Subject: Heavy SCARA arm for our hire fleet

We hire out handling cells to press shops. We need a floor-mounted four-axis SCARA robot arm that carries 50 kg, with 1,200 mm reach and 400 mm lift. We will take 200 a year, at a works cost of at most EUR 12,000 each without the control cabinet.

A 50 kg blank, 600 mm square and held at its middle, must go a quarter turn round the base at full reach in 1.5 s, half a turn about the tool in 1 s, and up the full lift in 0.6 s. That happens eight times a minute, two shifts a day, and must repeat within 0.1 mm. The shoulder must swing 125° and the elbow 130° each way.

The base may be 300 mm wide, the arm 1,400 mm high and the whole 200 kg. The shops run from 0 to 45 °C; we need IP40.

Our floor plates have four M16 threads, 200 mm fore and aft by 220 mm across, centred on the shoulder axis, and two 10 mm dowels, 236 mm apart and 70 mm ahead of it. Tools clamp on a plain 35 h7 stub and need 30 mm of it. Our cabinet drives 5.1 kW of motors at 220 V and gives 24 V. Tools need three 6 mm air lines and twelve signal wires.

Hirers are rough. The end stops must stand the motors' full torque. After a crash, a fitter must find the zero again without measuring instruments. Changing any battery with the power off must not lose it. A power cut must not drop the load.

The maker machines castings and cuts and folds sheet. Its milling machine takes 600 mm; longer work goes on a router. Its press brake cannot fold a channel deeper than 150 mm.

The designer's answer:

## What the 50 kg blank asks of the joints

At full reach the payload has 50 × 1.2² = 72 kg m² about the shoulder. I estimate the arm's own share at 90. A quarter turn in 1.5 s needs 4 × 1.57 / 1.5² = 2.8 rad/s², so with the blank's own 3 kg m² about 460 N m. The payload alone tilts the shoulder with 490 N × 1.2 m = 588 N m, and with the arm's weight I estimate 1,440 N m.

The lifted parts weigh about 13 kg. With the blank that makes 63 kg, or 618 N to hold.

The blank has 50 × (0.6² + 0.6²) / 12 = 3 kg m² about the tool. Half a turn in 1 s needs 12.6 rad/s², or 38 N m.

## Layout: what moves and what stays

The links are 550 and 650 mm. The outer arm runs 25 mm above the inner one, so it can fold over it.

| Question | Chosen | Rejected | Why |
|---|---|---|---|
| What rises | only the tool shaft and its frame, 63 kg loaded | the whole arm on a column, about 167 kg loaded | holding 167 kg takes 1,640 N; a 1 kW motor on a 20 mm lead gives 900 N, and the cabinet limits the power |
| Lift and roll | ball screw beside a ball spline | one shaft with screw and spline tracks | on one shaft, roll alone changes the height |
| Elbow motor | above the elbow | in the base, with a belt through the arm | moving it saves only 6.6 kg × 0.55² = 2 kg m² and adds a long, elastic belt |
| Cables | conduit outside the joints | hollow reducers | ordinary reducers serve the cost aim |

## Four drives within 5.1 kW

| Axis | Drive | Rated / peak | Needed |
|---|---|---|---|
| Shoulder | 2 kW, 81:1 cycloidal | 6.4 × 81 × 0.8 = 415 / 1,245 N m | 460 N m peak |
| Elbow | 1.5 kW, 81:1 cycloidal | 4.8 × 81 × 0.8 ≈ 310 / 930 N m | about 210 N m |
| Lift | 1 kW, 1:1 belt, 25 × 20 screw | 900 / 2,700 N | 618 N held; 63 × (9.8 + 10) = 1,250 N peak, without the rotating parts |
| Roll | 600 W, 10:1 planetary, 28:42 belt | 1.9 × 15 × 0.9 = 26 / 78 N m | 38 N m peak |

Over a 7.5 s cycle, with an empty return, the shoulder's effective torque is about 235 N m, below its 415. Both cycloidal reducers have angular-contact main bearings, meant to take the tilting moment without a separate turntable bearing. Their permitted moment must still be checked, at the shoulder against the 1,440 N m.

The roll's peak pulls its belt with 78 / 0.0535 = 1,460 N. A belt with aramid cords allows 2,000 N.

## Guiding the tool shaft

A carriage holds the top of the 40 mm spline shaft. Two 16 mm rods join it to a tie plate, which steadies the shaft just above the tool. The screw stands 88 mm behind the shaft, so its peak force tips the carriage with 2,700 × 0.088 = 238 N m. Two rail blocks, 52 mm apart, take that as 4.6 kN each.

Between tower foot and top there are 500 mm: 400 stroke, 40 carriage, 36 below and 24 above. Sinking the upper buffers 12 mm into the carriage keeps the tower low. For an overrun at full speed I allow 8.4 kN on the buffers. Two 20 mm stays tie the top to the foot and take 2.8 kN each, or 14 MPa across their 6 mm cross hole. I count on nothing from the sheet cover.

## Stops that are not the zero

The shoulder's stop pin meets a post at about 143°. The force acts 121 mm from the axis: 1,245 / 0.121 = 10.3 kN. At most 28 mm above its root, that gives the 18 mm post 10,300 × 28 / 553 = 520 MPa. Quenched and tempered 42CrMo4 yields at about 750. But pin and post meet over only 5.5 mm of their height and press there with about 3,500 MPa. This steel dents from about 1,340, so both get dented. They also meet where the post is bored out for its screw's head. Only 3.5 mm of wall stands there, and its strength is not worked out. The elbow's pin meets the inner arm's flank at about 153°. The force acts 181 mm from the axis: 930 / 0.181 = 5.1 kN. On the bare casting the round pin would press with about 900 MPa, and A356 dents from about 300. So a 5 mm pad of quenched and tempered 42CrMo4 is let into each flank. It takes about 1,130 MPa and dents from about 1,340.

A dented stop must not shift the zero, so the zero has its own holes. A 12 mm gauge pin slides through the inner arm into a notch in the pedestal, and another way into a notch in the outer arm. The lift is set on a gauge block, the roll with a pin through the shaft against a guide rod.

The battery board has two cell holders. The new cell goes in before the old one comes out.

## Materials and processes at 200 a year

The cost aim rules out dies. It also rules out arms from solid: the inner arm's blank, 772 × 232 × 135 mm, would weigh 65 kg. Sand casting needs only patterns and cores, and laser-cut covers need no dies.

| Pieces | Material | Process | What it asks of the shape |
|---|---|---|---|
| Pedestal | cast iron | sand casting, milled | 1° draft, 12 mm walls, one core |
| Inner and outer arm | A356 | sand casting, machined | openings that hold the core and later pass the screws |
| Tower foot, back and top, carriage, slider and tie plate | 6061-T6 | milled | none longer than 600 mm |
| Reducer adapters | 6061-T6 | turned | round, with pilots |
| Spline hub, retainers, spacers | C45 | turned | one axis |
| Stop pins and posts | 42CrMo4 | turned | plain pins with a screw through them |
| Elbow's stop pads | 42CrMo4 | milled | flat, with two countersunk screws |
| Motor plates, conduit bracket | S235 | laser-cut, machined | flat or folded |
| Connector plate, battery cover, gland shelf | DC01 | laser-cut, drilled or tapped | flat or folded once, 3 mm |
| Other covers and hood | 5052-H32 | laser-cut, folded or rolled where not flat | 2 and 3 mm sheet |

Both arms are too long for the milling machine, so the router circle-mills their large seats. The hood is 235 mm high, too deep for the brake. It is two halves, each folded once and welded along the roof. The tower cover, 287 mm deep, and the access panel are rolled. The brief names no rolls, so either the maker has them or both pieces must be bought in; this is to be asked.

Motors, reducers, gearbox, screw, spline, rail, bearings, pulleys, belts and connectors are bought.

## Cables and air

The shoulder motor's leads stay in the pedestal. All that serves the arm rises through a riser and a 42 mm conduit to a bracket under the hood. The conduit's ends turn in swivel glands, and a clamp behind each gland takes the loom's pull. The bracket carries the user socket and three air fittings.

## Assembly and service

1. Lower the shoulder motor and its adapter into the pedestal, then add the reducer.
2. Bolt on the inner arm through its top opening and the elbow reducer from below.
3. Fit hub and bushings to the outer arm, lower it on, then add the elbow motor and the roll drive.
4. Stand the tower on the arm and pass the spline up from below. Tighten the tower with the lift down, so that the spline sets its place.
5. Add rods, tie plate, tower top and lift drive, then the harness. Set the zeros and close the covers.

The lift belt is changed through a hatch under the arm. The lift must first be lowered or propped, as its brake holds through this belt. The hood lifts off with nothing unplugged.

## Check against the brief

Not yet in the model that follows: buffered stops, a taller pedestal, a brake on the screw and lines to the tool. All four hold up its release.

| Target | Verdict |
|---|---|
| Reach 1,200, lift 400 mm | reach met: 550 + 650; lift missed: 400 with the bare stub only, less with a gripper and blank, see below |
| 50 kg | drives suffice by calculation; bearing and rail lives to be tested |
| Quarter turn in 1.5 s | to be tested; about 460 of 1,245 N m |
| Half turn in 1 s | to be tested; 38 of 78 N m |
| Lift in 0.6 s | to be tested; 0.5 s at 1 m/s with 10 m/s² ramps |
| Eight a minute, two shifts | to be tested |
| Repeat within 0.1 mm | to be tested |
| Swing 125° and 130° | met for the bare arm: 140° and 150°, before the stops are buffered; with the blank on, the pedestal limits the fold, see below |
| Base 300, height 1,400 mm | met: 268 and 1,268, before the pedestal grows |
| 200 kg | to be tested by weighing; about 178 by estimate without the harness, before the changes |
| 0 to 45 °C, IP40 | to be tested |
| Floor plate, stub | met: same pattern; 36 mm of stub below the tie plate, 30 needed |
| 5.1 kW, 220 V, 24 V | met: 2 + 1.5 + 1 + 0.6 kW |
| Air and signals | missed: three lines and twelve wires reach the hood, but the run from there to the tool is missing; hoses and cable must go on to it with slack for lift and roll, by a route to be worked out that may limit the roll |
| Stops at full torque | missed at the shoulder: 520 MPa in the post, of 750, but 3,500 MPa between pin and post, of 1,340, which dents them, see below; elbow to be tested: 1,130 MPa under its pin, of 1,340 |
| Zero without instruments | met with the gauge pin and block |
| Battery change | met: two holders |
| Power cut | met at rest: 618 × 0.02 / 2π = 2 N m on a 5 N m brake; catching the load at full speed to be tested |
| EUR 12,000 | not costed; served by sand castings, laser-cut sheet and ordinary reducers |

Weak spots, accepted only where no change is named:

- The stops do not cover a loaded arm at full speed; the controller must brake first. Both joints need buffered stops that catch it if the controller fails. Their stroke and strength and the drives' speed limit are still open; whether they leave 125° and 130° of swing must be checked. The shoulder's must also spread the force that now dents its pin and post, and strike the post below the bore for its screw's head.
- With the shoulder past 75°, the elbow may fold the same way only to 145°, or the arm presses on the conduit.
- Even raised, the blank hangs beside the pedestal, not above it. With the elbow at 130° the tool is 515 mm from the shoulder axis and the blank's corner reaches 424 mm, so it can strike the column. The controller must keep tool and blank off it. Question to the buyer: must the elbow reach 130° with the blank on at every shoulder and roll angle? That would take new link lengths.
- Fully lowered, the stub's end is 402 - 400 = 2 mm above the floor. The lower buffers touch only 2 mm further down and then need 14 mm to stop the lift, so in an overrun the stub strikes the floor before they have stopped it. A gripper and blank below it shorten the usable lift by their height, unless the arm stands on a plinth. The pedestal must grow by that height and the buffers' 14 mm; the limit leaves 1,400 - 1,268 = 132 mm. Question to the buyer: how tall is the gripper?
- The brake holds through the lift belt, so a torn belt lets the load fall. The ball screw needs its own spring-applied brake, closed by a sensor on the screw when the belt tears. Its place and the drop before it grips have to be worked out; above the tower it would take height from the pedestal.
- Changing the roll belt means taking the tower off. Changing the shoulder motor means lifting off the arm and reducer.

design.py (build123d, millimetres) builds the pieces and their assembly, and ends with product, the parts list, where each made piece names the folder of its shop programs. Its other words: bodies: what moves as one, the first standing still; joins: how the copies of a body hold; joints: a tree, each at 0 in the pose drawn; couples: gears, screws, belts and cables; cables: drawn only; order: each copy with the way it comes from, and how far; show: about six seconds of the product at work; stands: false if it is held, hung or bolted down; mounted: what a wall, door or bench holds; carries: the load of its use; yearly: how many are made in a year; spec: the ratings, loads, sizes and flows of such a product; drives: what moves each axis; tools: tool points with their payload; unit: two parts of one bought reducer or screw; tolerances: datums, sizes and fits that matter, by piece. Part 1 of 5:

FILE: design.py
"""Four-axis SCARA arm: 1200 mm reach, 50 kg payload, 400 mm lift."""

import math
from functools import cache
from typing import NamedTuple

from build123d import *


# ---------------------------------------------------------------- Axes and levels above the floor
INNER_LINK, OUTER_LINK, STROKE = 550, 650, 400
ELBOW_X, TOOL_X = -INNER_LINK, -INNER_LINK - OUTER_LINK
INNER_Z, INNER_H = 450, 135
OUTER_Z, OUTER_H = 610, 110
DECK_Z = OUTER_Z + OUTER_H
TOOL_Z, TIE_Z = 402, 438
CARRIAGE_Z = 1186
ARM_RATIO, GEARBOX_RATIO, SCREW_LEAD = 81, 10, 20
DRAFT, CORE_FILLET = 1, 3
CAST_BREAK, EDGE_BREAK = 1, 0.3  # edges that a hand meets: where a cast wall, which strays by 0.8, meets a milled face, and on cut pieces
FIT = 0.04  # play of a pilot in its H7 seat, taken off the pilot
FLOAT = 1  # end play of a bearing that only steadies, and side play of what finds its own line
# At 0 degrees a 12 g6 gauge pin slides through a reamed guide in the inner arm into a radial notch of the next link. No stop touches either.
MASTER_D, MASTER_NOTCH_DEPTH, MASTER_NOTCH_L = 12, 8, 30
SHOULDER_MASTER, ELBOW_MASTER = (126, 158), (104, 0)  # radius, and angle from +X

# ---------------------------------------------------------------- Pedestal
FOOT_W, FOOT_T, FOOT_REAR, FOOT_CORNER, FOOT_NOSE, FOOT_ROUND = 268, 26, 118, -110, -150, 6
FLOOR_BOLTS = (200, 220)
FOOT_STOCK = 4  # the foot's top is milled flat up to the cove, so that the floor bolts' washers seat
COLUMN_D, BAND_D, BAND_Z, PEDESTAL_H, COVE = 258, 264, 355, 388, 3
PEDESTAL_WALL = 12
BOX_W, BOX_REAR, BOX_Z, BOX_BLEND = 170, 217, 35, 12
BLOCK_W, BLOCK_FRONT, BLOCK_ROOF, BLOCK_ROUND = 90, 138, 22, 10
BLOCK_TOP = TIE_Z - 3  # the raised tie plate passes over it
LEDGE_Z, LEDGE_T, LEDGE_BORE, RECESS_D = 346, 30, 200, 242
PASSAGE_W, PASSAGE_Z = 90, (80, 290)
PANEL_ANGLE, PANEL_Z, PANEL_T, PANEL_GAP = 38, (48, 336), 3, 1
PANEL_SCREW_ANGLE, PANEL_SCREW_Z = 35, (56, 192, 328)
WINDOW_ANGLE, WINDOW_Z = 31, (68, 310)
RISER_X, RISER_H, RISER_SPIGOT, CONDUIT_D, CONDUIT_BORE = 178, 157, 38, 42, 32
CUFF_D, CUFF_H = 50, 28  # the locking collar of a conduit gland
GLAND_NECK_D = 47  # the gland and its thread need 5 more than the riser's stem
POST_AT, POST_D, POST_H = (122, 66), 18, 30
POST_ROOT, POST_BOSS = 24, (34, 340)
PIN_D, PIN_H, SHOULDER_PIN_R, ELBOW_PIN_R = 28, 40, 129, 203
PIN_ROOT, PIN_BOSS = 30, (52, 48)  # the boss's diameter and height
PLATE_T, PLATE_Z = 3, (38, 386)
MOTOR_SOCKET_AT, ENCODER_SOCKET_AT = (-38, 146), (55, 106)
BASE_USER_AT, BASE_EARTH_AT, BATTERY_BOARD_Z = (18, 110), (55, 180), 298
BATTERY_COVER, BATTERY_OPENING, BATTERY_COVER_SCREWS = (124, 100), (96, 86), (110, 80)
CLAMP_BORE, CLAMP_REACH, CLAMP_H, CLAMP_DROP, BASE_CLAMP_Z = 24, 36, 14, 63, 358  # the clamps close on the loom, which packs into 24
BASE_AIR_AT = [(y, 235) for y in (-55, -33, -11)]

# ---------------------------------------------------------------- Shoulder and elbow drives
NECK_D, ELBOW_FLANGE_D, ELBOW_BODY_D = 206, 190, 160
SHOULDER_FLANGE_D, SHOULDER_FLANGE_T, SHOULDER_CIRCLE, SHOULDER_PILOT = 240, 18, 224, 180
SHOULDER_ADAPTER_T, SHOULDER_ADAPTER_DROP = 12, 24
SHOULDER_CARRIER_D, SHOULDER_CARRIER_CIRCLE, SHOULDER_SINK = 170, 130, 4
ELBOW_CARRIER_D, ELBOW_CARRIER_CIRCLE, ELBOW_SINK = 140, 100, 11
ELBOW_CIRCLE, ELBOW_FLANGE_T, ELBOW_FLANGE_SINK = 175, 24, 16
ELBOW_ADAPTER_T, ELBOW_ADAPTER_H = 14, 34
SEAL = (40, 55, 8)
GEAR_L, GEAR_D = 88, 24
ELBOW_MOTOR_L, ENCODER_L, END_BELL_L, PLUG_LEVEL = 147, 49, 43, 75
ENCODER_W, ENCODER_CORNER, ENCODER_DOME, ENCODER_SCREW_R, ENCODER_NOTCH = 102, 10, 4, 58, (13, 8)
MOTOR_SOCKET_FLANGE, MOTOR_SOCKET_PITCH, ELBOW_PLUG = (44, 4), 34, 28
SHOULDER_PLUG = 32
SHOULDER_MOTOR_L, FRONT_BELL_L, ENCODER_LEAD_X, ENCODER_LEAD_Z = 178, 40, 56, 23

# ---------------------------------------------------------------- Inner arm
SHOULDER_R, ELBOW_R, BEAM_W, BEAM_BLEND = 116, 106, 150, 20
CREASE, BELLY_TAPER, TOP_ROUND, BELLY_ROUND = 58, 7, 6, 4
ARM_WALL, SEAT_T = 11, 21
SHOULDER_CAP_D, CAP_T = 208, 3
SHOULDER_OPENING, SHOULDER_CAP_CIRCLE = 170, 190
ELBOW_CAP_D, ELBOW_OPENING, ELBOW_CAP_CIRCLE = 180, 140, 162
# The elbow's stop pin strikes a steel pad on the flank at 153 degrees: size, x and height of its middle, the flat behind it, and its screws' pitch
STOP_PAD, STOP_PAD_AT, STOP_PAD_Y, STOP_PAD_PITCH = (60, 26, 5), (-368, 118), 72, 40
EYE_X, EYE_BOSS = -130, (30, 30)  # M10 eyebolts here and in the tower's back straddle the folded robot's centre of mass

# ---------------------------------------------------------------- Outer arm
OUTER_W, OUTER_BOSS_R, OUTER_BLEND = 210, 115, 40
OUTER_FLOOR, OUTER_WALL, LIP_T, OPENING_W = 11, 12, 18, 120
HUB_OPENING = 132  # it leaves 10 round the hub pulley's flange for the 6 thick roll belt
WELL_D, WELL_FLOOR, WELL_COVER_D, WELL_COVER_CIRCLE = 194, 36, 218, 206
HUB_BOSS, BUSH_BOSS = (122, 68), (52, 50)  # diameter and height
RIBS_X, RIB_T, RIB_H = (-470, -340), 9, 45
CABLE_WAY_W, CABLE_WAY_Z = 90, 76
HATCH_X, HATCH_D, HATCH_OPENING, HATCH_CIRCLE = 122, 104, 78, 90  # behind the tool axis, under the screw's pulley
WELL_COVER_FRONT, LEAD_COVER_W, COVER_GAP = -88, 70, 0.8
POWER_GROMMET, SIGNAL_GROMMET, GROMMET_LIP = (86, 8, 12), (-71.5, 5, 9), 1  # x from the elbow, bore and hole
SIGNAL_GROMMET_D = 12.5  # its flanges cover the keyhole up to the motor
LIP_Y = 71

# ---------------------------------------------------------------- Tower and tool shaft, from the tool axis
TOWER_H, TOWER_REAR, COVER_T = 548, 182, 3
COVER_REAR_SCREWS = [(168, 14), (168, 115), (172, 254), (172, 392), (172, 529)]
COVER_TOP_SCREW, COVER_FOOT_SCREW = (27, 539), (13, 12)
BACK_T, TOWER_FOOT_T, TOWER_TOP_T = 20, 30, 18
BACK_X, FRAME_W = TOWER_REAR - BACK_T, OUTER_W - 2 * COVER_T - 0.2
ROD_X, ROD_Y, ROD_D = 88, 72, 16
# Two stays tie the top's front to the foot, so the buffers strike between them and the back: 2.8 kN on each stay of an 8.4 kN blow.
STAY_AT, STAY_D, STAY_SEAT, STAY_CROSS_HOLE = (-6, 78), 20, 2, (6, 60)  # a tommy bar's hole and its height
TIE_T, TIE_NOSE_R, TIE_CORNER, TIE_REAR, TIE_W, TIE_CLIP = 25, 41, 65, 104, 174, 8  # its clipped corners pass the conduit riser
SHAFT_D, STUB_D, SPLINE_NUT_D, HUB_HEAD_D, HUB_RING_D = 40, 35, 64, 130, 118
HUB_HEAD_Z, SPLINE_NUT_Z, CROSS_HOLE_Z = (-50, -6), 489, 470
SCREW_X, SCREW_D = ROD_X, 25
CARRIAGE_T, CARRIAGE_NOSE_R, CARRIAGE_CORNER, CARRIAGE_W = 40, 48, 60, 180
SLIDER_T, SLIDER_W, SLIDER_Z, RAIL_BLOCKS_Z = 12, (44, 92), (-30, 45), (-20, 32)  # from the carriage's underside
RAIL_W, RAIL_H, RAIL_L, RAIL_Z, RAIL_SINK, BLOCK_H, RAIL_PITCH, RAIL_HOLES = 20, 15.5, 536, 3, 2, 28, 60, 9
FOOT_RAIL_WAY, TOP_RAIL_WAY, TOP_RAIL_DEPTH = (122, 80), (131, 56), 11  # front edge and width of the room for overtravel
# The buffers touch 2 past each end of the stroke and give 14; metal meets metal at 19. A pair takes 90 J, the loaded lift brings 60 at full speed.
BUFFER_AT, BUFFER_D, BUFFER_H, BUFFER_STUD, BUFFER_BULGE, BUFFER_GAP = (50, 52), 34, 34, 8, 46, 2
ROD_SEAT_LOW, ROD_SEAT_HIGH, HUB_SPACER_L, RETAINER_T, RETAINER_SPIGOT = 8, 20, 24, 5, 2
HUB_BEARING, TOP_BEARING, TIE_BEARING, SCREW_BEARING = (60, 95, 18), (35, 62, 14), (35, 55, 10), (20, 42, 12)
CARRIAGE_REAR = BACK_X + RAIL_SINK - BLOCK_H - SLIDER_T
TIE_BEARING_DEPTH = 18
RETAINER_GAP = 0.7  # more than rings, spacer and seat can stray together

# ---------------------------------------------------------------- Belt drives
LIFT_TEETH, LIFT_PITCH, LIFT_BELT_W, LIFT_CENTRES = 28, 5, 20, 180
ROLL_TEETH, ROLL_PITCH, ROLL_BELT_W, ROLL_CENTRES = (42, 28), 8, 30, 399.6
LIFT_BELT_Z, ROLL_BELT_Z = 692, 684
LIFT_MOTOR_X, ROLL_MOTOR_X = TOOL_X + SCREW_X + LIFT_CENTRES, TOOL_X + ROLL_CENTRES
MOTOR_PLATE, MOTOR_PLATE_T, PLATE_SLOT_X, TAKE_UP = (96, 160), 8, 34, 6
BAR_W, BAR_T, BAR_GAP = 20, 12, 4
BAR_X = MOTOR_PLATE[0] / 2 + BAR_GAP + BAR_W / 2
LIFT_MOTOR_L, BRAKE_L, ROLL_MOTOR_L, SMALL_ENCODER_L = 108, 36, 80, 25
# The output face of a size 90 planetary gearbox: pilot 68, 4 x M6 on 80, shaft 22 x 36 from a collar 10 out, M8 in its end.
# The roll's peak pulls the belt with 1460 N, of 2000 allowed. Set to 730 N a span it never goes slack, and asks 1460 N of the gearbox's 3200.
GEARBOX_D, GEARBOX_L, GEARBOX_PILOT, GEARBOX_CIRCLE, GEARBOX_COLLAR, GEARBOX_SHAFT = 90, 105, (68, 5), 80, (30, 10), (22, 46)

# ---------------------------------------------------------------- Motor hood and conduit bracket
HOOD_X, HOOD_W, HOOD_H, HOOD_T, HOOD_BEND = (-987, -632), 170, 235, 2, 3
HOOD_GAP = 0.5  # the play at the hood's seams: IP40 admits no 1 mm probe
HOOD_FEET = (HOOD_X[0] - TOOL_X - TOWER_REAR - HOOD_GAP, 16)  # the front one covers the deck's opening up to the tower
HOOD_SCREW_Y, HOOD_SCREW_OUT = 76, 10
CONDUIT_X, USER_SOCKET_Y, AIR_Y, AIR_X = -708, 52, -55, (-738, -720, -702)
HOOD_SLOT_X, HOOD_POST_W, HOOD_REAR_TOP, HOOD_REAR_SCREW = -757, 14, 54, (-681, 30)
BRACKET_X, BRACKET_W, BRACKET_T, BRACKET_TOP, BRACKET_FOOT = -667, 160, 5, 97, 28
BRACKET_H, BRACKET_SCREW_X = HOOD_H - HOOD_T - 0.5, 18
SHELF_L, SHELF_W, SHELF_T, SHELF_LEG, SHELF_SCREW = 66, 64, 3, 30, (22, 20)  # the screws' y, and their depth under the shelf's top
BUTTON_X, BRAKE_BOARD_Z, BRACKET_EARTH_AT = -746, 62, (-55, 130)
BATTERY_BOARD, BRAKE_BOARD, BOARD_T, BOARD_MARGIN, STANDOFF_L = (90, 80), (70, 50), 1.6, 5, 10
BATTERY_PLUG, BRAKE_PLUGS = (0, -32), {"supply": (-18, 2), "coil": (18, 2), "button": (0, 15)}

# ---------------------------------------------------------------- Standard sizes
PITCH = {3: 0.5, 4: 0.7, 5: 0.8, 6: 1, 8: 1.25, 10: 1.5}
TAP_DRILL = {3: 2.5, 4: 3.3, 5: 4.2, 6: 5, 8: 6.8, 10: 8.5}
CLEARANCE = {3: 3.4, 4: 4.5, 5: 5.5, 6: 6.6, 8: 9, 10: 11}
COUNTERBORE = {4: 8, 5: 10, 6: 11, 8: 14, 10: 18}
CAP_HEAD = {4: (7, 3), 5: (8.5, 4), 6: (10, 5), 8: (13, 6), 10: (16, 8)}  # ISO 4762: head and key
COUNTERSINK = 2.24  # ISO 10642: head over thread
DRILL_POINT, LEAD_IN = 140, 0.5
RING_LEAD, RING_LEAD_ANGLE = 2, 20  # ISO 3601-2: the lead-in of a bore that an O-ring enters
DOWEL_D, DOWEL_L = 8, 20
GLAND_THREAD, GLAND_PITCH, GLAND_H, GLAND_TAIL, GLAND_GRIP = 40, 1.5, 54, 13, 36  # swivel gland M40 for conduit NW 36
KEY, KEY_DEPTH, KEYWAY_DEPTH = (20, 6, 6), 3.5, 2.8  # DIN 6885-1
GEARBOX_KEY = (32, 6, 6)  # DIN 6885-1
HUB_KEY, HUB_KEY_DEPTH, HUB_KEYWAY_DEPTH = (32, 18, 7), 4.8, 2.3  # DIN 6885-3
HTD = {5: (0.57, 3.2, 2.16, 0.48, 1.7), 8: (0.69, 5.5, 3.6, 0.8, 2.6)}  # ISO 13050: pitch line over the tips, groove width and depth, tip radius, belt back
HTD_FLARE = 7
UP, DOWN, REAR, FRONT, FAR, NEAR = (0, 0, 1), (0, 0, -1), (1, 0, 0), (-1, 0, 0), (0, 1, 0), (0, -1, 0)
ON_BASE = (Align.CENTER, Align.CENTER, Align.MIN)


class Frame(NamedTuple):
    """The standard face and shaft of a servo motor."""
    size: float
    flange: float
    corner: float
    pilot: float
    pilot_h: float
    circle: float
    screw: int
    shaft: float
    shaft_l: float
    collar_l: float


FRAME_130 = Frame(130, 12, 17, 110, 5, 145, 8, 22, 55, 6)
FRAME_80 = Frame(80, 8, 7, 70, 3, 90, 6, 19, 35, 4)


class Holes(NamedTuple):
    """Like holes that start at spots on a face that looks along out.

    kind: plain, drilled (blind, ending in the drill's point), screw (clearance for thread d, counterbored by sink), countersunk, tap, ream,
    seat (a flat-bottomed H7 bore with a lead-in) or recess (a flat-bottomed bore that fits nothing). A sealed seat takes an O-ring.
    """
    kind: str
    spots: list
    out: tuple
    d: float
    depth: float
    through: bool = False
    sink: float = 0
    fine: float = 0
    sealed: bool = False

    @property
    def pitch(self):
        return self.fine or PITCH[self.d]

    @property
    def drill_d(self):
        if self.kind == "tap":
            return self.d - self.fine if self.fine else TAP_DRILL[self.d]
        if self.kind == "ream":
            return self.d - 0.2
        return CLEARANCE[self.d] if self.kind in ("screw", "countersunk") else self.d

    @property
    def drill_depth(self):
        return self.depth + 3 * self.pitch if self.kind == "tap" and not self.through else self.depth

    def section(self):
        """Radius and depth of each corner, from the mouth down."""
        r, core = self.d / 2, self.drill_d / 2
        if self.kind == "countersunk":
            rim = COUNTERSINK * r + 0.05
            return [(rim, 0), (core, rim - core), (core, self.depth), (0, self.depth)]
        if self.kind == "screw":
            wide = COUNTERBORE[self.d] / 2 if self.sink else core
            return [(wide, 0), *([(wide, self.sink), (core, self.sink)] if self.sink else []), (core, self.depth), (0, self.depth)]
        mouth = [(r + LEAD_IN, 0), (r, LEAD_IN)] if self.kind in ("seat", "ream") else [(r, 0)]
        if self.sealed:
            mouth = [(r + RING_LEAD * math.tan(math.radians(RING_LEAD_ANGLE)), 0), (r, RING_LEAD)]
        if self.through or self.kind in ("seat", "recess", "plain"):
            return [*mouth, (r, self.depth), (0, self.depth)]
        point = core / math.tan(math.radians(DRILL_POINT / 2))
        step = [(core, self.depth)] if core < r else []
        run_out = [(core, self.drill_depth)] if self.kind == "tap" else []
        return [*mouth, (r, self.depth), *step, *run_out, (0, self.drill_depth + point)]

    def places(self, raised=0):
        """Where a screw's head bears in each hole."""
        return [Location(Plane(Vector(p) + Vector(self.out) * (raised - self.sink), z_dir=self.out)) for p in self.spots]

    def threads(self):
        return [{"male": False, "d": self.d, "pitch": self.pitch, "from": list(p), "to": list(Vector(p) - Vector(self.out) * self.depth)} for p in self.spots]


class Turned(NamedTuple):
    """A round piece: (diameter, z) or (diameter, z, chamfer) up its outside and its bore; grooves are (root diameter, from z, to z)."""
    outside: list
    bore: list
    grooves: tuple = ()

    def corners(self):
        """Radius and z of each corner, up the outside and down the bore."""
        loop, points = [*self.outside, *self.bore[::-1]], []
        for k, (d, z, *chamfer_size) in enumerate(loop):
            here = Vector(d / 2, z)
            if not chamfer_size:
                points.append(here)
                continue
            for other in (loop[k - 1], loop[(k + 1) % len(loop)]):
                points.append(here + (Vector(other[0] / 2, other[1]) - here).normalized() * chamfer_size[0])
        return [(round(p.X, 4), round(p.Y, 4)) for p in points]


def ring(count, circle, z, x=0, y=0, start=0):
    angles = [math.radians(start + 360 * k / count) for k in range(count)]
    return [(x + circle / 2 * math.cos(a), y + circle / 2 * math.sin(a), z) for a in angles]


def pair(x, y, z):
    return [(x, -y, z), (x, y, z)]


def level(spots, z, dx=0):
    """The same spots at another height, moved along X."""
    return [(x + dx, y, z) for x, y, _ in spots]


def upright(spots, x, dz=0):
    """The same spots on another upright face, moved along Z."""
    return [(x, y, z + dz) for _, y, z in spots]


def half_section(points):
    with BuildSketch(Plane.XZ) as sketch:
        with BuildLine():
            Polyline(*points, close=True)
        make_face()
    return sketch.sketch


def turn(piece):
    """Revolves a round piece into the part being built."""
    revolve(half_section(piece.corners()), Axis.Z)
    for root, z0, z1 in piece.grooves:
        revolve(half_section([(root / 2, z0), (root, z0), (root, z1), (root / 2, z1)]), Axis.Z, mode=Mode.SUBTRACT)


def drill(*sets):
    """Cuts holes out of the part being built."""
    for holes in sets:
        corners = [(r, -depth) for r, depth in holes.section()]
        clear = 0.5 if holes.kind != "recess" else 0
        mouth = [(0, clear), (corners[0][0], clear)] if clear else [(0, 0)]
        tool = Solid.revolve(half_section(mouth + corners).face(), 360, Axis.Z)
        add([tool.moved(Location(Plane(p, z_dir=holes.out))) for p in holes.spots], mode=Mode.SUBTRACT)


def rod(d, z0, z1, x=0, y=0, mode=Mode.ADD):
    """Adds an upright cylinder to the part being built, or takes it away."""
    with Locations((x, y, z0)):
        Cylinder(d / 2, z1 - z0, align=ON_BASE, mode=mode)


def brick(xs, ys, zs, mode=Mode.ADD):
    """Adds a box between these limits to the part being built, or takes it away."""
    with Locations((xs[0], ys[0], zs[0])):
        Box(xs[1] - xs[0], ys[1] - ys[0], zs[1] - zs[0], align=Align.MIN, mode=mode)


def edges_at(builder, z):
    """The edges that lie level at a height."""
    return builder.edges().filter_by_position(Axis.Z, z - 0.01, z + 0.01).filter_by(Plane.XY)


def both(width):
    return -width / 2, width / 2


def key_outline(size, radius, z):
    """A parallel key's outline on the +X side of a shaft."""
    with BuildSketch(Plane.YZ.offset(radius)) as sketch:
        with Locations((0, z)):
            SlotOverall(size[0], size[1], rotation=90)
    return sketch.sketch


def key_slot(d, z, size=KEY, depth=KEY_DEPTH):
    extrude(key_outline(size, d / 2 - depth, z), depth + 1, mode=Mode.SUBTRACT)


def keyway(d, z0, z1, size=KEY, depth=KEYWAY_DEPTH):
    brick((0, d / 2 + depth), both(size[1]), (z0, z1), Mode.SUBTRACT)


def master_spot(master, z, x=0, further=0):
    """Where the gauge pin stands, about an axis at x."""
    radius, angle = master
    return ring(1, 2 * (radius + further), z, x, start=angle)[0]


def master_notch(master, z):
    """Cuts the gauge pin's notch, from z up. It runs radially, so only its flanks locate"""
    with Locations(Location(master_spot(master, z), master[1])):
        Box(MASTER_NOTCH_L, MASTER_D, MASTER_NOTCH_DEPTH, align=ON_BASE, mode=Mode.SUBTRACT)


# ================================================================ Pedestal
COLUMN_R = COLUMN_D / 2
PLATE_SCREW_SPOTS = [p for z in (50, 158, 266, 374) for p in pair(BOX_REAR, (BOX_W - PEDESTAL_WALL) / 2, z)]
PANEL_WAYS = [(-math.cos(math.radians(a)), math.sin(math.radians(a)), 0) for a in (-PANEL_SCREW_ANGLE, PANEL_SCREW_ANGLE)]
FLOOR_SPOTS = [p for x in both(FLOOR_BOLTS[0]) for p in pair(x, FLOOR_BOLTS[1] / 2, 0)]
FLOOR_HOLES = Holes("plain", FLOOR_SPOTS, DOWN, 18, FOOT_T, True)  # for M16
FLOOR_DOWELS = Holes("ream", pair(-70, 118, 0), DOWN, 10, 14)
SHOULDER_RECESS = Holes("recess", [(0, 0, PEDESTAL_H)], UP, RECESS_D, PEDESTAL_H - LEDGE_Z)
LEDGE_SEAT = Holes("seat", [(0, 0, LEDGE_Z)], UP, LEDGE_BORE, LEDGE_T, True)
LEDGE_TAPS = Holes("tap", ring(12, SHOULDER_CIRCLE, LEDGE_Z, start=15), UP, 10, 19)
CLAMP_HOLES = Holes("plain", ring(6, LEDGE_BORE + 16, LEDGE_Z), UP, CLEARANCE[6], LEDGE_T, True)  # for machining
POST_SEATS = Holes("recess", pair(*POST_AT, PEDESTAL_H), UP, POST_D, POST_ROOT)
POST_TAPS = Holes("tap", pair(*POST_AT, PEDESTAL_H - POST_ROOT), UP, 6, 12)
RISER_SEAT = Holes("seat", [(RISER_X, 0, BLOCK_TOP)], UP, RISER_SPIGOT, BLOCK_ROOF, True)
RISER_TAP = Holes("tap", [(BOX_REAR, 0, BLOCK_TOP - BLOCK_ROOF / 2)], REAR, 8, BOX_REAR - RISER_X - RISER_SPIGOT / 2 + 1, True)
PLATE_TAPS = Holes("tap", PLATE_SCREW_SPOTS, REAR, 4, 10)


def radial(radius, kind, depth, through):
    """The access panel's screw holes, a column on each side."""
    return [Holes(kind, [(radius * way[0], radius * way[1], z) for z in PANEL_SCREW_Z], way, 4, depth, through) for way in PANEL_WAYS]


PANEL_TAPS = radial(COLUMN_R - PANEL_T, "tap", 11, False)
PANEL_HOLES = radial(COLUMN_R, "countersunk", PANEL_T + 0.5, True)


def sector(inner, outer, angle, z):
    """Part of a ring, on the front of the column."""
    with BuildSketch(Plane.XY.offset(z)) as sketch:
        Circle(outer)
        Circle(inner, mode=Mode.SUBTRACT)
        reach = 2 * outer
        side = reach * math.tan(math.radians(angle))
        Polygon((0, 0), (-reach, side), (-reach, -side), align=None, mode=Mode.INTERSECT)
    return sketch.sketch


def drafted(xs, zs, width):
    """A block that narrows from the pedestal's parting, y = 0, to both sides."""
    lean = width / 2 * math.tan(math.radians(DRAFT))
    with BuildPart() as block:
        for y, less in ((-width / 2, lean), (0, 0), (width / 2, lean)):
            with BuildSketch(Plane.XZ.offset(y)):
                with Locations((sum(xs) / 2, sum(zs) / 2)):
                    Rectangle(xs[1] - xs[0] - 2 * less, zs[1] - zs[0] - 2 * less)
        loft(ruled=True)
    return block.part


@cache
def pedestal_body(rear=BOX_REAR, foot_t=FOOT_T, foot_break=0):
    """The casting's outside."""
    cove_z, ridge = FOOT_T + FOOT_STOCK, FOOT_REAR + 2
    corner = ridge - FOOT_W / 2 * math.tan(math.radians(DRAFT))
    with BuildPart() as foot:
        with BuildSketch():
            with BuildLine():
                ThreePointArc((FOOT_CORNER, FOOT_W / 2), (FOOT_NOSE, 0), (FOOT_CORNER, -FOOT_W / 2))
                Polyline((FOOT_CORNER, -FOOT_W / 2), (corner, -FOOT_W / 2), (ridge, 0), (corner, FOOT_W / 2), (FOOT_CORNER, FOOT_W / 2))
            make_face()
        extrude(amount=foot_t)
        add(drafted((-BAND_D, BAND_D), (-FOOT_T, cove_z), FOOT_W + 2), mode=Mode.INTERSECT)
        fillet([e for e in foot.edges().filter_by(Axis.Z) if e.center().X < 0 and abs(e.center().Y) > FOOT_W / 2 - 1], FOOT_ROUND)
        if foot_break:
            chamfer(edges_at(foot, foot_t), foot_break)
    with BuildPart() as box:
        with BuildSketch() as plan:
            Circle(COLUMN_R)
            Rectangle(rear, BOX_W, align=(Align.MIN, Align.CENTER))
            fillet([v for v in plan.vertices() if v.X < COLUMN_R and abs(v.Y) > 1], BOX_BLEND)
        extrude(amount=PEDESTAL_H)
        add(drafted((-BAND_D, BAND_D), (BOX_Z, BLOCK_TOP), BAND_D), mode=Mode.INTERSECT)
    with BuildPart() as body:
        with BuildSketch(Plane.XZ):
            with BuildLine():
                Polyline((COLUMN_R + COVE, cove_z), (COLUMN_R + COVE, 0), (0, 0), (0, PEDESTAL_H), (BAND_D / 2, PEDESTAL_H),
                         (BAND_D / 2, BAND_Z), (COLUMN_R, BAND_Z - 5), (COLUMN_R, cove_z + COVE + 1))
                TangentArc((COLUMN_R, cove_z + COVE + 1), (COLUMN_R + COVE, cove_z), tangent=(0, -1))
            make_face()
        revolve(axis=Axis.Z)
        add(box.part)
        add(drafted((-BAND_D, BAND_D), (-FOOT_T, PEDESTAL_H), BAND_D + 2), mode=Mode.INTERSECT)
        add(foot.part)
        block = drafted((BLOCK_FRONT, BAND_D), (BAND_Z, BLOCK_TOP + FOOT_T), BLOCK_W)
        block = block.fillet(BLOCK_ROUND, [e for e in block.edges().filter_by(Axis.Z) if e.center().X < RISER_X and abs(e.center().Y) > 1])
        add(block & Solid.make_box(rear, BOX_W, BLOCK_TOP, Plane((0, -BOX_W / 2, 0))))
    return body.part


@cache
def pedestal_room(past=10):
    # The cored rooms: column, rear box with a boss under each stop post, conduit block, the passage between them, and the panel's window and rebate
    inner_r, roof = COLUMN_R - PEDESTAL_WALL, PEDESTAL_H - PEDESTAL_WALL - 1
    with BuildPart() as room:
        with BuildSketch(Plane.XY.offset(BOX_Z + PEDESTAL_WALL + 1)) as plan:
            Rectangle(BOX_REAR + past, BOX_W - 2 * PEDESTAL_WALL, align=(Align.MIN, Align.CENTER))
            Circle(COLUMN_R + 5, mode=Mode.SUBTRACT)
            fillet([v for v in plan.vertices() if v.X < COLUMN_R and abs(v.Y) > 1], 10)
        extrude(amount=roof - BOX_Z - PEDESTAL_WALL - 1)
        for x, y, _ in POST_SEATS.spots:
            rod(POST_BOSS[0], POST_BOSS[1], roof, x, y, Mode.SUBTRACT)
        fillet([e for e in room.edges() if e.center().X < BOX_REAR and (e.length < roof / 2 or e.center().Z < BAND_Z / 4)], CORE_FILLET)
        with BuildSketch(Plane.XY.offset(roof)):
            with Locations((RISER_X, 0)):
                RectangleRounded(2 * (BOX_REAR - RISER_X - PEDESTAL_WALL), BLOCK_W - 2 * PEDESTAL_WALL, 8)
        extrude(amount=BLOCK_TOP - BLOCK_ROOF - roof)
        fillet(edges_at(room, BLOCK_TOP - BLOCK_ROOF), CORE_FILLET)
        with BuildSketch(Plane.YZ):
            with Locations((0, sum(PASSAGE_Z) / 2)):
                RectangleRounded(PASSAGE_W, PASSAGE_Z[1] - PASSAGE_Z[0], 15)
        extrude(amount=RISER_X)
        rod(2 * inner_r, -past, LEDGE_Z - LEDGE_T)
        fillet(edges_at(room, LEDGE_Z - LEDGE_T), CORE_FILLET)
        extrude(sector(inner_r - 5, COLUMN_R, WINDOW_ANGLE, WINDOW_Z[0]), WINDOW_Z[1] - WINDOW_Z[0], dir=UP)
        gap = math.degrees(PANEL_GAP / COLUMN_R)
        rebate = sector(COLUMN_R - PANEL_T, COLUMN_R + 1, PANEL_ANGLE + gap, PANEL_Z[0] - PANEL_GAP)
        extrude(rebate, PANEL_Z[1] - PANEL_Z[0] + 2 * PANEL_GAP, dir=UP)
    return room.part


def make_pedestal():
    with BuildPart() as part:
        add(pedestal_body(foot_break=CAST_BREAK))
        drill(SHOULDER_RECESS)
        chamfer([e for e in part.edges(Select.NEW) if e.bounding_box().min.Z > BAND_Z], CAST_BREAK)
        add(pedestal_room(), mode=Mode.SUBTRACT)
        chamfer(edges_at(part, 0) + edges_at(part, BLOCK_TOP), CAST_BREAK)
        drill(LEDGE_SEAT, LEDGE_TAPS, CLAMP_HOLES, POST_SEATS, POST_TAPS, RISER_SEAT, RISER_TAP)
        drill(FLOOR_HOLES, FLOOR_DOWELS, PLATE_TAPS, *PANEL_TAPS)
        master_notch(SHOULDER_MASTER, PEDESTAL_H - MASTER_NOTCH_DEPTH)
    return part.part


def make_access_panel():
    with BuildPart() as part:
        extrude(sector(COLUMN_R - PANEL_T, COLUMN_R, PANEL_ANGLE, PANEL_Z[0]), PANEL_Z[1] - PANEL_Z[0], dir=UP)
        drill(*PANEL_HOLES)
    return part.part


# The connector plate lies flat about its own origin: X is the robot's y, Y its height.
def flat(spots, z):
    return [(x, y, z) for x, y in spots]


def board_spots(size, x=0, y=0):
    return [(x + u, y + v) for u in both(size[0] - 2 * BOARD_MARGIN) for v in both(size[1] - 2 * BOARD_MARGIN)]


MOTOR_SOCKET, MOTOR_SOCKET_CUT, MOTOR_SOCKET_SCREWS = (43, 113, 27), (35, 86), (32, 103)  # bulkhead housing, size 16B
USER_SOCKET, USER_SOCKET_BASE, USER_SOCKET_CUT, USER_SOCKET_SCREWS = (24, 46), 15, 22, 30  # bulkhead housing, size 3A
STANDOFF_D, AIR_THREAD, ENCODER_THREAD = 4.2, 10, 20
MOTOR_SOCKET_SPOTS = [(u, v) for u in both(MOTOR_SOCKET_SCREWS[0]) for v in both(MOTOR_SOCKET_SCREWS[1])]
BATTERY_COVER_SPOTS = [(u, v) for u in both(BATTERY_COVER_SCREWS[0]) for v in both(BATTERY_COVER_SCREWS[1])]
PLATE_HOLES = Holes("screw", [(y, z, PLATE_T) for _, y, z in PLATE_SCREW_SPOTS], UP, 4, PLATE_T, True)
PLATE_COVER_TAPS = Holes("tap", [(u, BATTERY_BOARD_Z + v, PLATE_T) for u, v in BATTERY_COVER_SPOTS], UP, 4, PLATE_T, True)
PLATE_SOCKET_HOLES = Holes("screw", [(MOTOR_SOCKET_AT[0] + u, MOTOR_SOCKET_AT[1] + v, PLATE_T) for u, v in MOTOR_SOCKET_SPOTS], UP, 4, PLATE_T, True)
PLATE_USER_TAPS = Holes("tap", [(BASE_USER_AT[0], BASE_USER_AT[1] + v, PLATE_T) for v in both(USER_SOCKET_SCREWS)], UP, 3, PLATE_T, True)
PLATE_AIR_HOLES = Holes("plain", flat(BASE_AIR_AT, PLATE_T), UP, AIR_THREAD + 0.4, PLATE_T, True)
PLATE_ENCODER_HOLE = Holes("plain", flat([ENCODER_SOCKET_AT], PLATE_T), UP, ENCODER_THREAD + 0.4, PLATE_T, True)
PLATE_CLAMP_HOLE = Holes("screw", [(0, BASE_CLAMP_Z, PLATE_T)], UP, 6, PLATE_T, True)
PLATE_EARTH_TAP = Holes("tap", flat([BASE_EARTH_AT], PLATE_T), UP, 5, PLATE_T, True)
PLATE_TAPPED = [PLATE_USER_TAPS, PLATE_EARTH_TAP, PLATE_COVER_TAPS]


def connector_plate_blank():
    with BuildSketch() as sketch:
        with Locations((0, sum(PLATE_Z) / 2)):
            RectangleRounded(BOX_W, PLATE_Z[1] - PLATE_Z[0], 2)
        with Locations(MOTOR_SOCKET_AT):
            RectangleRounded(*MOTOR_SOCKET_CUT, 2, mode=Mode.SUBTRACT)
        with Locations(BASE_USER_AT):
            Circle(USER_SOCKET_CUT / 2, mode=Mode.SUBTRACT)
        with Locations((0, BATTERY_BOARD_Z)):
            RectangleRounded(*BATTERY_OPENING, 4, mode=Mode.SUBTRACT)
        for holes in (PLATE_HOLES, PLATE_SOCKET_HOLES, PLATE_AIR_HOLES, PLATE_ENCODER_HOLE, PLATE_CLAMP_HOLE):
            with Locations(*[p[:2] for p in holes.spots]):
                Circle(holes.drill_d / 2, mode=Mode.SUBTRACT)
    return sketch.sketch


def make_connector_plate():
    with BuildPart() as part:
        extrude(connector_plate_blank(), PLATE_T)
        drill(*PLATE_TAPPED)
    return part.part


BATTERY_COVER_HOLES = Holes("screw", flat(BATTERY_COVER_SPOTS, PLATE_T), UP, 4, PLATE_T, True)
BATTERY_STANDOFFS = Holes("plain", flat(board_spots(BATTERY_BOARD), PLATE_T), UP, STANDOFF_D, PLATE_T, True)


def battery_cover_blank():
    with BuildSketch() as sketch:
        RectangleRounded(*BATTERY_COVER, 4)
        with Locations(*BATTERY_COVER_SPOTS):
            Circle(BATTERY_COVER_HOLES.drill_d / 2, mode=Mode.SUBTRACT)
    return sketch.sketch


def make_battery_cover():
    # It carries the battery board, which comes out with it on a slack lead
    with BuildPart() as part:
        extrude(battery_cover_blank(), PLATE_T)
        drill(BATTERY_STANDOFFS)
    return part.part


RISER_TOP, RISER_THREAD_L, RISER_SOCKET_L = RISER_H - GLAND_H, 14.5, 17  # M40 x 1.5 for the conduit's gland
RISER_CORE_D = GLAND_THREAD - GLAND_PITCH
RISER = Turned(
    [(RISER_SPIGOT - FIT, 1 - BLOCK_ROOF, 1), (RISER_SPIGOT - FIT, 0), (CONDUIT_D, 0), (CONDUIT_D, RISER_TOP - RISER_SOCKET_L - 8),
     (GLAND_NECK_D, RISER_TOP - RISER_SOCKET_L), (GLAND_NECK_D, RISER_TOP, 0.5)],
    [(CONDUIT_BORE, 1 - BLOCK_ROOF, 1), (CONDUIT_BORE, RISER_TOP - RISER_SOCKET_L, 1), (RISER_CORE_D, RISER_TOP - RISER_SOCKET_L),
     (RISER_CORE_D, RISER_TOP - RISER_THREAD_L), (GLAND_THREAD, RISER_TOP - RISER_THREAD_L), (GLAND_THREAD, RISER_TOP)])


def make_conduit_riser():
    with BuildPart() as part:
        turn(RISER)
    return part.part


def stop_section(d, height, screw, sink, crown):
    """A stop that one cap screw holds; it stands on z = 0."""
    return Turned([(d, 0, 0.5), (d, height, crown)],
                  [(CLEARANCE[screw], 0), (CLEARANCE[screw], height - sink), (COUNTERBORE[screw], height - sink), (COUNTERBORE[screw], height)])


# A stop's root takes the blow, and its screw only keeps it in. The stops hold the drives' peak torque, and serve as no datum.
PIN_SINK, POST_SINK = 16, 8.5
STOP_PIN = stop_section(PIN_D - 0.1, PIN_ROOT + PIN_H, 10, PIN_SINK, 0.5)
STOP_POST = stop_section(POST_D - 0.1, POST_ROOT + POST_H, 6, POST_SINK, 2)


def pin_holes(radius):
    """A stop pin's seat in an arm's underside, and the thread above it."""
    return (Holes("seat", [(-radius, 0, 0)], DOWN, PIN_D, PIN_ROOT),
            Holes("tap", [(-radius, 0, PIN_ROOT)], DOWN, 10, PIN_BOSS[1] - PIN_ROOT, True))


def make_stop_pin():
    with BuildPart() as part:
        turn(STOP_PIN)
    return part.part


def make_stop_post():
    with BuildPart() as part:
        turn(STOP_POST)
    return part.part


# ================================================================ Shoulder and elbow adapters
SEAL_CLEAR, ORING_CORD, ORING_DEPTH, ORING_ROOM = 46, 3, 2.3, 4
_drop, _thick = -SHOULDER_ADAPTER_DROP, SHOULDER_ADAPTER_T
LEDGE_SPIGOT = LEDGE_BORE - 0.2
SHOULDER_SEAL_Z = _drop + FRAME_130.collar_l
SHOULDER_ADAPTER = Turned(
    [(LEDGE_SPIGOT, _drop, 1), (LEDGE_SPIGOT, 0), (SHOULDER_FLANGE_D, 0, 0.5), (SHOULDER_FLANGE_D, _thick, 0.5)],
    [(FRAME_130.pilot, _drop, 1), (FRAME_130.pilot, SHOULDER_SEAL_Z), (SEAL[1], SHOULDER_SEAL_Z, 0.5), (SEAL[1], SHOULDER_SEAL_Z + SEAL[2]),
     (SEAL_CLEAR, SHOULDER_SEAL_Z + SEAL[2]), (SEAL_CLEAR, 0), (SHOULDER_PILOT, 0), (SHOULDER_PILOT, _thick - ORING_DEPTH, 0.3),
     (SHOULDER_PILOT + 2 * ORING_ROOM, _thick - ORING_DEPTH), (SHOULDER_PILOT + 2 * ORING_ROOM, _thick)])
SHOULDER_ADAPTER_HOLES = Holes("screw", level(LEDGE_TAPS.spots, 0), DOWN, 10, SHOULDER_ADAPTER_T, True)
SHOULDER_MOTOR_TAPS = Holes("tap", ring(4, FRAME_130.circle, _drop, start=45), DOWN, 8, 16)
SHOULDER_FILL_TAP = Holes("tap", [(-78, 0, _drop)], DOWN, 8, SHOULDER_ADAPTER_DROP, True)


def make_shoulder_adapter():
    with BuildPart() as part:
        turn(SHOULDER_ADAPTER)
        drill(SHOULDER_ADAPTER_HOLES, SHOULDER_MOTOR_TAPS, SHOULDER_FILL_TAP)
    return part.part


ELBOW_SPIGOT_L, ELBOW_PILOT_L, ELBOW_CHAMBER, ELBOW_FILL_R = 9.5, 10, (150, 10), 73.5
ELBOW_RING, ELBOW_GROOVE, ELBOW_RING_Z = (156, 2), (1.55, 2.8), 4.2  # bore and cord; depth and width; from the flange


def elbow_groove(z):
    return ELBOW_BODY_D - 2 * ELBOW_GROOVE[0], z - ELBOW_GROOVE[1] / 2, z + ELBOW_GROOVE[1] / 2


ELBOW_SEAL_Z = ELBOW_ADAPTER_H - FRAME_130.collar_l - SEAL[2]
ELBOW_ADAPTER = Turned(
    [(ELBOW_BODY_D - FIT, -ELBOW_SPIGOT_L, 0.5), (ELBOW_BODY_D - FIT, 0), (ELBOW_FLANGE_D, 0, 0.5), (ELBOW_FLANGE_D, ELBOW_ADAPTER_T, 0.5),
     (ELBOW_BODY_D, ELBOW_ADAPTER_T), (ELBOW_BODY_D, ELBOW_ADAPTER_H, 0.5)],
    [(ELBOW_CHAMBER[0], -ELBOW_SPIGOT_L, 0.5), ELBOW_CHAMBER, (SEAL_CLEAR, ELBOW_CHAMBER[1]), (SEAL_CLEAR, ELBOW_SEAL_Z), (SEAL[1], ELBOW_SEAL_Z),
     (SEAL[1], ELBOW_SEAL_Z + SEAL[2], 0.5), (FRAME_130.pilot, ELBOW_SEAL_Z + SEAL[2]), (FRAME_130.pilot, ELBOW_ADAPTER_H, 1)],
    (elbow_groove(-ELBOW_RING_Z),))
ELBOW_ADAPTER_HOLES = Holes("screw", ring(12, ELBOW_CIRCLE, ELBOW_ADAPTER_T), UP, 8, ELBOW_ADAPTER_T, True)
ELBOW_MOTOR_TAPS = Holes("tap", ring(4, FRAME_130.circle, ELBOW_ADAPTER_H, start=45), UP, 8, 16)
ELBOW_FILL_TAP = Holes("tap", [(0, ELBOW_FILL_R, ELBOW_ADAPTER_H)], UP, 8, 10)  # a grease gun's coupler passes the motor's flank
ELBOW_FILL_WAY = Holes("drilled", ELBOW_FILL_TAP.spots, UP, 5, ELBOW_ADAPTER_H - ELBOW_CHAMBER[1] + 1)


def make_elbow_adapter():
    with BuildPart() as part:
        turn(ELBOW_ADAPTER)
        drill(ELBOW_ADAPTER_HOLES, ELBOW_MOTOR_TAPS, ELBOW_FILL_TAP, ELBOW_FILL_WAY)
    return part.part


# ================================================================ Inner arm: origin on the shoulder axis, at its underside
SPOT_FACE, CARRIER_DOWEL_R = 2, 32
CARRIER_WASHER = (10.5, 20, 2)  # hardened, 300 HV: it spreads a screw's preload on the casting
SPOT_FACE_D = CARRIER_WASHER[1] + 2
INDEX_HOLE_D = DOWEL_D + 0.2  # the pilot centres a reducer's output, its dowel only clocks it
SHOULDER_FLOOR, ELBOW_CEILING = SHOULDER_SINK + SEAT_T + SPOT_FACE, INNER_H - ELBOW_SINK - SEAT_T - SPOT_FACE
SHOULDER_SEAT = Holes("seat", [(0, 0, 0)], DOWN, SHOULDER_CARRIER_D, SHOULDER_SINK)
SHOULDER_SPOT_FACES = Holes("recess", ring(12, SHOULDER_CARRIER_CIRCLE, SHOULDER_FLOOR, start=15), UP, SPOT_FACE_D, SPOT_FACE)
SHOULDER_BOLTS = Holes("screw", level(SHOULDER_SPOT_FACES.spots, SHOULDER_FLOOR - SPOT_FACE), UP, 10, SEAT_T, True)
SHOULDER_DOWEL = Holes("drilled", [(CARRIER_DOWEL_R, 0, SHOULDER_SINK)], DOWN, INDEX_HOLE_D, 12)
SHOULDER_VENT = Holes("tap", [(0, 0, SHOULDER_SINK)], DOWN, 8, SEAT_T + SPOT_FACE, True)
SHOULDER_PIN_SEAT, SHOULDER_PIN_TAP = pin_holes(SHOULDER_PIN_R)
ARM_EYE_TAP = Holes("tap", [(EYE_X, 0, INNER_H)], UP, 10, 19)
SHOULDER_CAP_TAPS = Holes("tap", ring(6, SHOULDER_CAP_CIRCLE, INNER_H, start=30), UP, 4, ARM_WALL, True)
ELBOW_SEAT = Holes("seat", [(ELBOW_X, 0, INNER_H)], UP, ELBOW_CARRIER_D, ELBOW_SINK)
ELBOW_SPOT_FACES = Holes("recess", ring(8, ELBOW_CARRIER_CIRCLE, ELBOW_CEILING, ELBOW_X, start=22.5), DOWN, SPOT_FACE_D, SPOT_FACE)
ELBOW_BOLTS = Holes("screw", level(ELBOW_SPOT_FACES.spots, ELBOW_CEILING + SPOT_FACE), DOWN, 10, SEAT_T, True)
ELBOW_DOWEL = Holes("drilled", [(ELBOW_X + CARRIER_DOWEL_R, 0, INNER_H - ELBOW_SINK)], UP, INDEX_HOLE_D, 12)
ELBOW_VENT = Holes("tap", [(ELBOW_X, 0, INNER_H - ELBOW_SINK)], UP, 8, SEAT_T + SPOT_FACE, True)
ELBOW_CAP_REBATE = Holes("recess", [(ELBOW_X, 0, 0)], DOWN, ELBOW_CAP_D + 1, CAP_T)
ELBOW_CAP_TAPS = Holes("tap", ring(6, ELBOW_CAP_CIRCLE, CAP_T, ELBOW_X, start=30), DOWN, 4, ARM_WALL - CAP_T, True)
# The gauge pin goes in from above at the shoulder and from below at the elbow, and both walls guide it
MASTER_GUIDES = [Holes("ream", [master_spot(SHOULDER_MASTER, INNER_H)], UP, MASTER_D, INNER_H, True),
                 Holes("ream", [master_spot(ELBOW_MASTER, 0, ELBOW_X)], DOWN, MASTER_D, INNER_H, True)]
STOP_PAD_TAPS = [Holes("tap", [(STOP_PAD_AT[0] + u, way[1] * STOP_PAD_Y, STOP_PAD_AT[1]) for u in both(STOP_PAD_PITCH)], way, 4, 10, True)
                 for way in (NEAR, FAR)]
STOP_PAD_HOLES = Holes("countersunk", [(u, 0, STOP_PAD[2]) for u in both(STOP_PAD_PITCH)], UP, 4, STOP_PAD[2], True)


def inner_arm_plan(inset):
    with BuildSketch(Plane.XY.offset(CREASE)) as plan:
        Circle(SHOULDER_R - inset)
        with Locations((ELBOW_X, 0)):
            Circle(ELBOW_R - inset)
        Rectangle(INNER_LINK, BEAM_W - 2 * inset, align=(Align.MAX, Align.CENTER))
        fillet([v for v in plan.vertices() if abs(v.Y) > 1], BEAM_BLEND + inset)
    return plan.sketch


@cache
def inner_arm_body(inset=0):
    """The beam with its two bosses. It parts at the crease, and tapers from there to the belly."""
    with BuildPart() as body:
        extrude(inner_arm_plan(inset), INNER_H - inset - CREASE, dir=UP, taper=DRAFT)
        extrude(inner_arm_plan(inset), CREASE - inset, dir=DOWN, taper=BELLY_TAPER)
        fillet(body.faces().sort_by(Axis.Z)[-1].edges(), TOP_ROUND)
        fillet(body.faces().sort_by(Axis.Z)[0].edges(), BELLY_ROUND)
    return body.part

def seat_pad(face, radius, thickness):
    """The thick wall behind a reducer's seat, which runs out in a slope."""
    with BuildPart() as pad:
        with Locations(face):
            Cone(radius + thickness, radius, thickness, align=(Align.CENTER, Align.CENTER, Align.MAX))
        fillet(edges_at(pad, face.origin.Z), 2 * CORE_FILLET)
    return pad.part


@cache
def inner_arm_room(past=1):
    # The cored room, open above the shoulder and below the elbow
    with BuildPart() as room:
        add(inner_arm_body(ARM_WALL))
        for pad in (seat_pad(Plane.XY.offset(SHOULDER_FLOOR), SHOULDER_PIN_R + 33, SHOULDER_FLOOR),
                    seat_pad(Plane((ELBOW_X, 0, ELBOW_CEILING), x_dir=FRONT, z_dir=DOWN), ELBOW_R + 5, INNER_H - ELBOW_CEILING)):
            add(pad, mode=Mode.SUBTRACT)
            fillet(room.edges(Select.NEW), CORE_FILLET)
        rod(PIN_BOSS[0], 0, PIN_BOSS[1], -SHOULDER_PIN_R, mode=Mode.SUBTRACT)
        fillet(room.edges(Select.NEW) + edges_at(room, PIN_BOSS[1]), CORE_FILLET)
        rod(EYE_BOSS[0], INNER_H - EYE_BOSS[1], INNER_H, EYE_X, mode=Mode.SUBTRACT)
        fillet(room.edges(Select.NEW) + edges_at(room, INNER_H - EYE_BOSS[1]), CORE_FILLET)
        rod(SHOULDER_OPENING, CREASE, INNER_H + past)
        rod(ELBOW_OPENING, -past, CREASE, ELBOW_X)
    return room.part


def pad_flat(way):
    """The flat milled into a flank for a stop pad, open at the top."""
    low, high = STOP_PAD_AT[1] - STOP_PAD[1] / 2 - 0.5, INNER_H + 10
    with BuildSketch(Plane.XZ.offset(-way[1] * STOP_PAD_Y)) as sketch:
        with Locations((STOP_PAD_AT[0], (low + high) / 2)):
            RectangleRounded(STOP_PAD[0] + 1, high - low, 5.5)
    return sketch.sketch


def make_stop_pad():
    with BuildPart() as part:
        with BuildSketch():
            RectangleRounded(STOP_PAD[0], STOP_PAD[1], 5)
        extrude(amount=STOP_PAD[2])
        drill(STOP_PAD_HOLES)
    return part.part


def make_inner_arm():
    with BuildPart() as part:
        add(inner_arm_body())
        add(inner_arm_room(), mode=Mode.SUBTRACT)
        drill(SHOULDER_SEAT, SHOULDER_SPOT_FACES, SHOULDER_BOLTS, SHOULDER_DOWEL, SHOULDER_VENT, SHOULDER_CAP_TAPS)
        drill(SHOULDER_PIN_SEAT, SHOULDER_PIN_TAP, ARM_EYE_TAP, *MASTER_GUIDES)
        for way in (NEAR, FAR):
            extrude(pad_flat(way), 10, dir=way, mode=Mode.SUBTRACT)
        drill(*STOP_PAD_TAPS)
        drill(ELBOW_SEAT, ELBOW_SPOT_FACES, ELBOW_BOLTS, ELBOW_DOWEL, ELBOW_VENT, ELBOW_CAP_REBATE, ELBOW_CAP_TAPS)
    return part.part


SHOULDER_CAP_HOLES = Holes("countersunk", level(SHOULDER_CAP_TAPS.spots, CAP_T), UP, 4, CAP_T, True)
ELBOW_CAP_HOLES = Holes("countersunk", level(ELBOW_CAP_TAPS.spots, 0, -ELBOW_X), DOWN, 4, CAP_T, True)


def disc(d):
    with BuildSketch() as sketch:
        Circle(d / 2)
    return sketch.sketch


def make_shoulder_cap():
    with BuildPart() as part:
        extrude(disc(SHOULDER_CAP_D), CAP_T)
        drill(SHOULDER_CAP_HOLES)
    return part.part


def make_elbow_cap():
    with BuildPart() as part:
        extrude(disc(ELBOW_CAP_D), CAP_T)
        drill(ELBOW_CAP_HOLES)
    return part.part


# ================================================================ Outer arm: origin on the elbow axis, at its underside
NOSE_X = -OUTER_LINK
HUB_STACK = RETAINER_SPIGOT + 2 * HUB_BEARING[2] + HUB_SPACER_L
HUB_RETAINER_CIRCLE, HUB_SHOULDER_D = 106, 86
BUSH_D, BUSH_L, BUSH_FLANGE, BUSH_CIRCLE = 28, 70, (48, 6), 38  # LMF16LUU
TOWER_BOLT_SPOTS = [*pair(34, 80, 0), *pair(140, 80, 0)]  # the tower floats on them until the spline shaft has set its place
MOTOR_PLATE_SPOTS = [p for x in (-PLATE_SLOT_X, PLATE_SLOT_X) for p in pair(x, LIP_Y, 0)]
HOOD_FRONT_SPOTS = pair(HOOD_X[0] - HOOD_SCREW_OUT - ELBOW_X, HOOD_SCREW_Y, OUTER_H)
HOOD_REAR_SPOTS = pair(HOOD_X[1] + HOOD_SCREW_OUT - ELBOW_X, HOOD_SCREW_Y, OUTER_H - CAP_T)
WELL_COVER_SPOTS = [p for start in (30, 90) for p in pair(*ring(1, WELL_COVER_CIRCLE, OUTER_H - CAP_T, start=start)[0])]
LEAD_COVER_SPOTS = pair(*ring(1, WELL_COVER_CIRCLE, OUTER_H - CAP_T, start=15)[0])

ELBOW_FLANGE_RECESS = Holes("recess", [(0, 0, 0)], DOWN, ELBOW_FLANGE_D + 1, ELBOW_FLANGE_SINK)
ELBOW_CASE_SEAT = Holes("seat", [(0, 0, ELBOW_FLANGE_SINK)], DOWN, ELBOW_BODY_D, WELL_FLOOR - ELBOW_FLANGE_SINK, True, sealed=True)
ELBOW_ADAPTER_SEAT = Holes("seat", [(0, 0, WELL_FLOOR)], UP, ELBOW_BODY_D, ELBOW_SPIGOT_L, True, sealed=True)
ELBOW_CASE_HOLES = Holes("screw", level(ELBOW_ADAPTER_HOLES.spots, ELBOW_FLANGE_SINK), DOWN, 8, WELL_FLOOR - ELBOW_FLANGE_SINK, True)
HUB_SEAT = Holes("seat", [(NOSE_X, 0, 0)], DOWN, HUB_BEARING[1], HUB_STACK)
HUB_THROAT = Holes("recess", [(NOSE_X, 0, HUB_STACK)], DOWN, HUB_SHOULDER_D, HUB_BOSS[1] - HUB_STACK, True)
HUB_RETAINER_TAPS = Holes("tap", ring(6, HUB_RETAINER_CIRCLE, 0, NOSE_X), DOWN, 4, 10)
BUSH_RECESSES = Holes("recess", pair(NOSE_X + ROD_X, ROD_Y, 0), DOWN, BUSH_FLANGE[0] + 1, BUSH_FLANGE[1])
BUSH_SEATS = Holes("seat", level(BUSH_RECESSES.spots, BUSH_FLANGE[1]), DOWN, BUSH_D, BUSH_BOSS[1] - BUSH_FLANGE[1], True)
BUSH_TAPS = Holes("tap", [p for x, y, z in BUSH_SEATS.spots for p in ring(4, BUSH_CIRCLE, z, x, y, 45)], DOWN, 4, 11)
ELBOW_PIN_SEAT, ELBOW_PIN_TAP = pin_holes(ELBOW_PIN_R)
HATCH_REBATE = Holes("recess", [(NOSE_X + HATCH_X, 0, 0)], DOWN, HATCH_D + 1, CAP_T)
HATCH_WAY = Holes("recess", level(HATCH_REBATE.spots, CAP_T), DOWN, HATCH_OPENING, OUTER_FLOOR - CAP_T + 1, True)
HATCH_TAPS = Holes("tap", ring(4, HATCH_CIRCLE, CAP_T, NOSE_X + HATCH_X, start=45), DOWN, 4, OUTER_FLOOR - CAP_T, True)
WELL_CAST_Z = WELL_FLOOR + 3
WELL_SEAT = Holes("recess", [(0, 0, WELL_FLOOR + 7)], UP, WELL_D - 2, 7)
WELL_REBATE = Holes("recess", [(0, 0, OUTER_H)], UP, WELL_COVER_D + 1, CAP_T)
WELL_TAPS = Holes("tap", WELL_COVER_SPOTS + LEAD_COVER_SPOTS + HOOD_REAR_SPOTS, UP, 4, 10)
HOOD_TAPS = Holes("tap", HOOD_FRONT_SPOTS, UP, 4, 12)
TOWER_TAPS = Holes("tap", level(TOWER_BOLT_SPOTS, OUTER_H, NOSE_X), UP, 8, LIP_T, True)
DECK_TAPS = Holes("tap", [
    *[p for x in (LIFT_MOTOR_X, ROLL_MOTOR_X) for p in level(MOTOR_PLATE_SPOTS + pair(BAR_X, LIP_Y, 0), OUTER_H, x - ELBOW_X)],
    *pair(BRACKET_X + BRACKET_SCREW_X - ELBOW_X, LIP_Y, OUTER_H)], UP, 6, LIP_T, True)
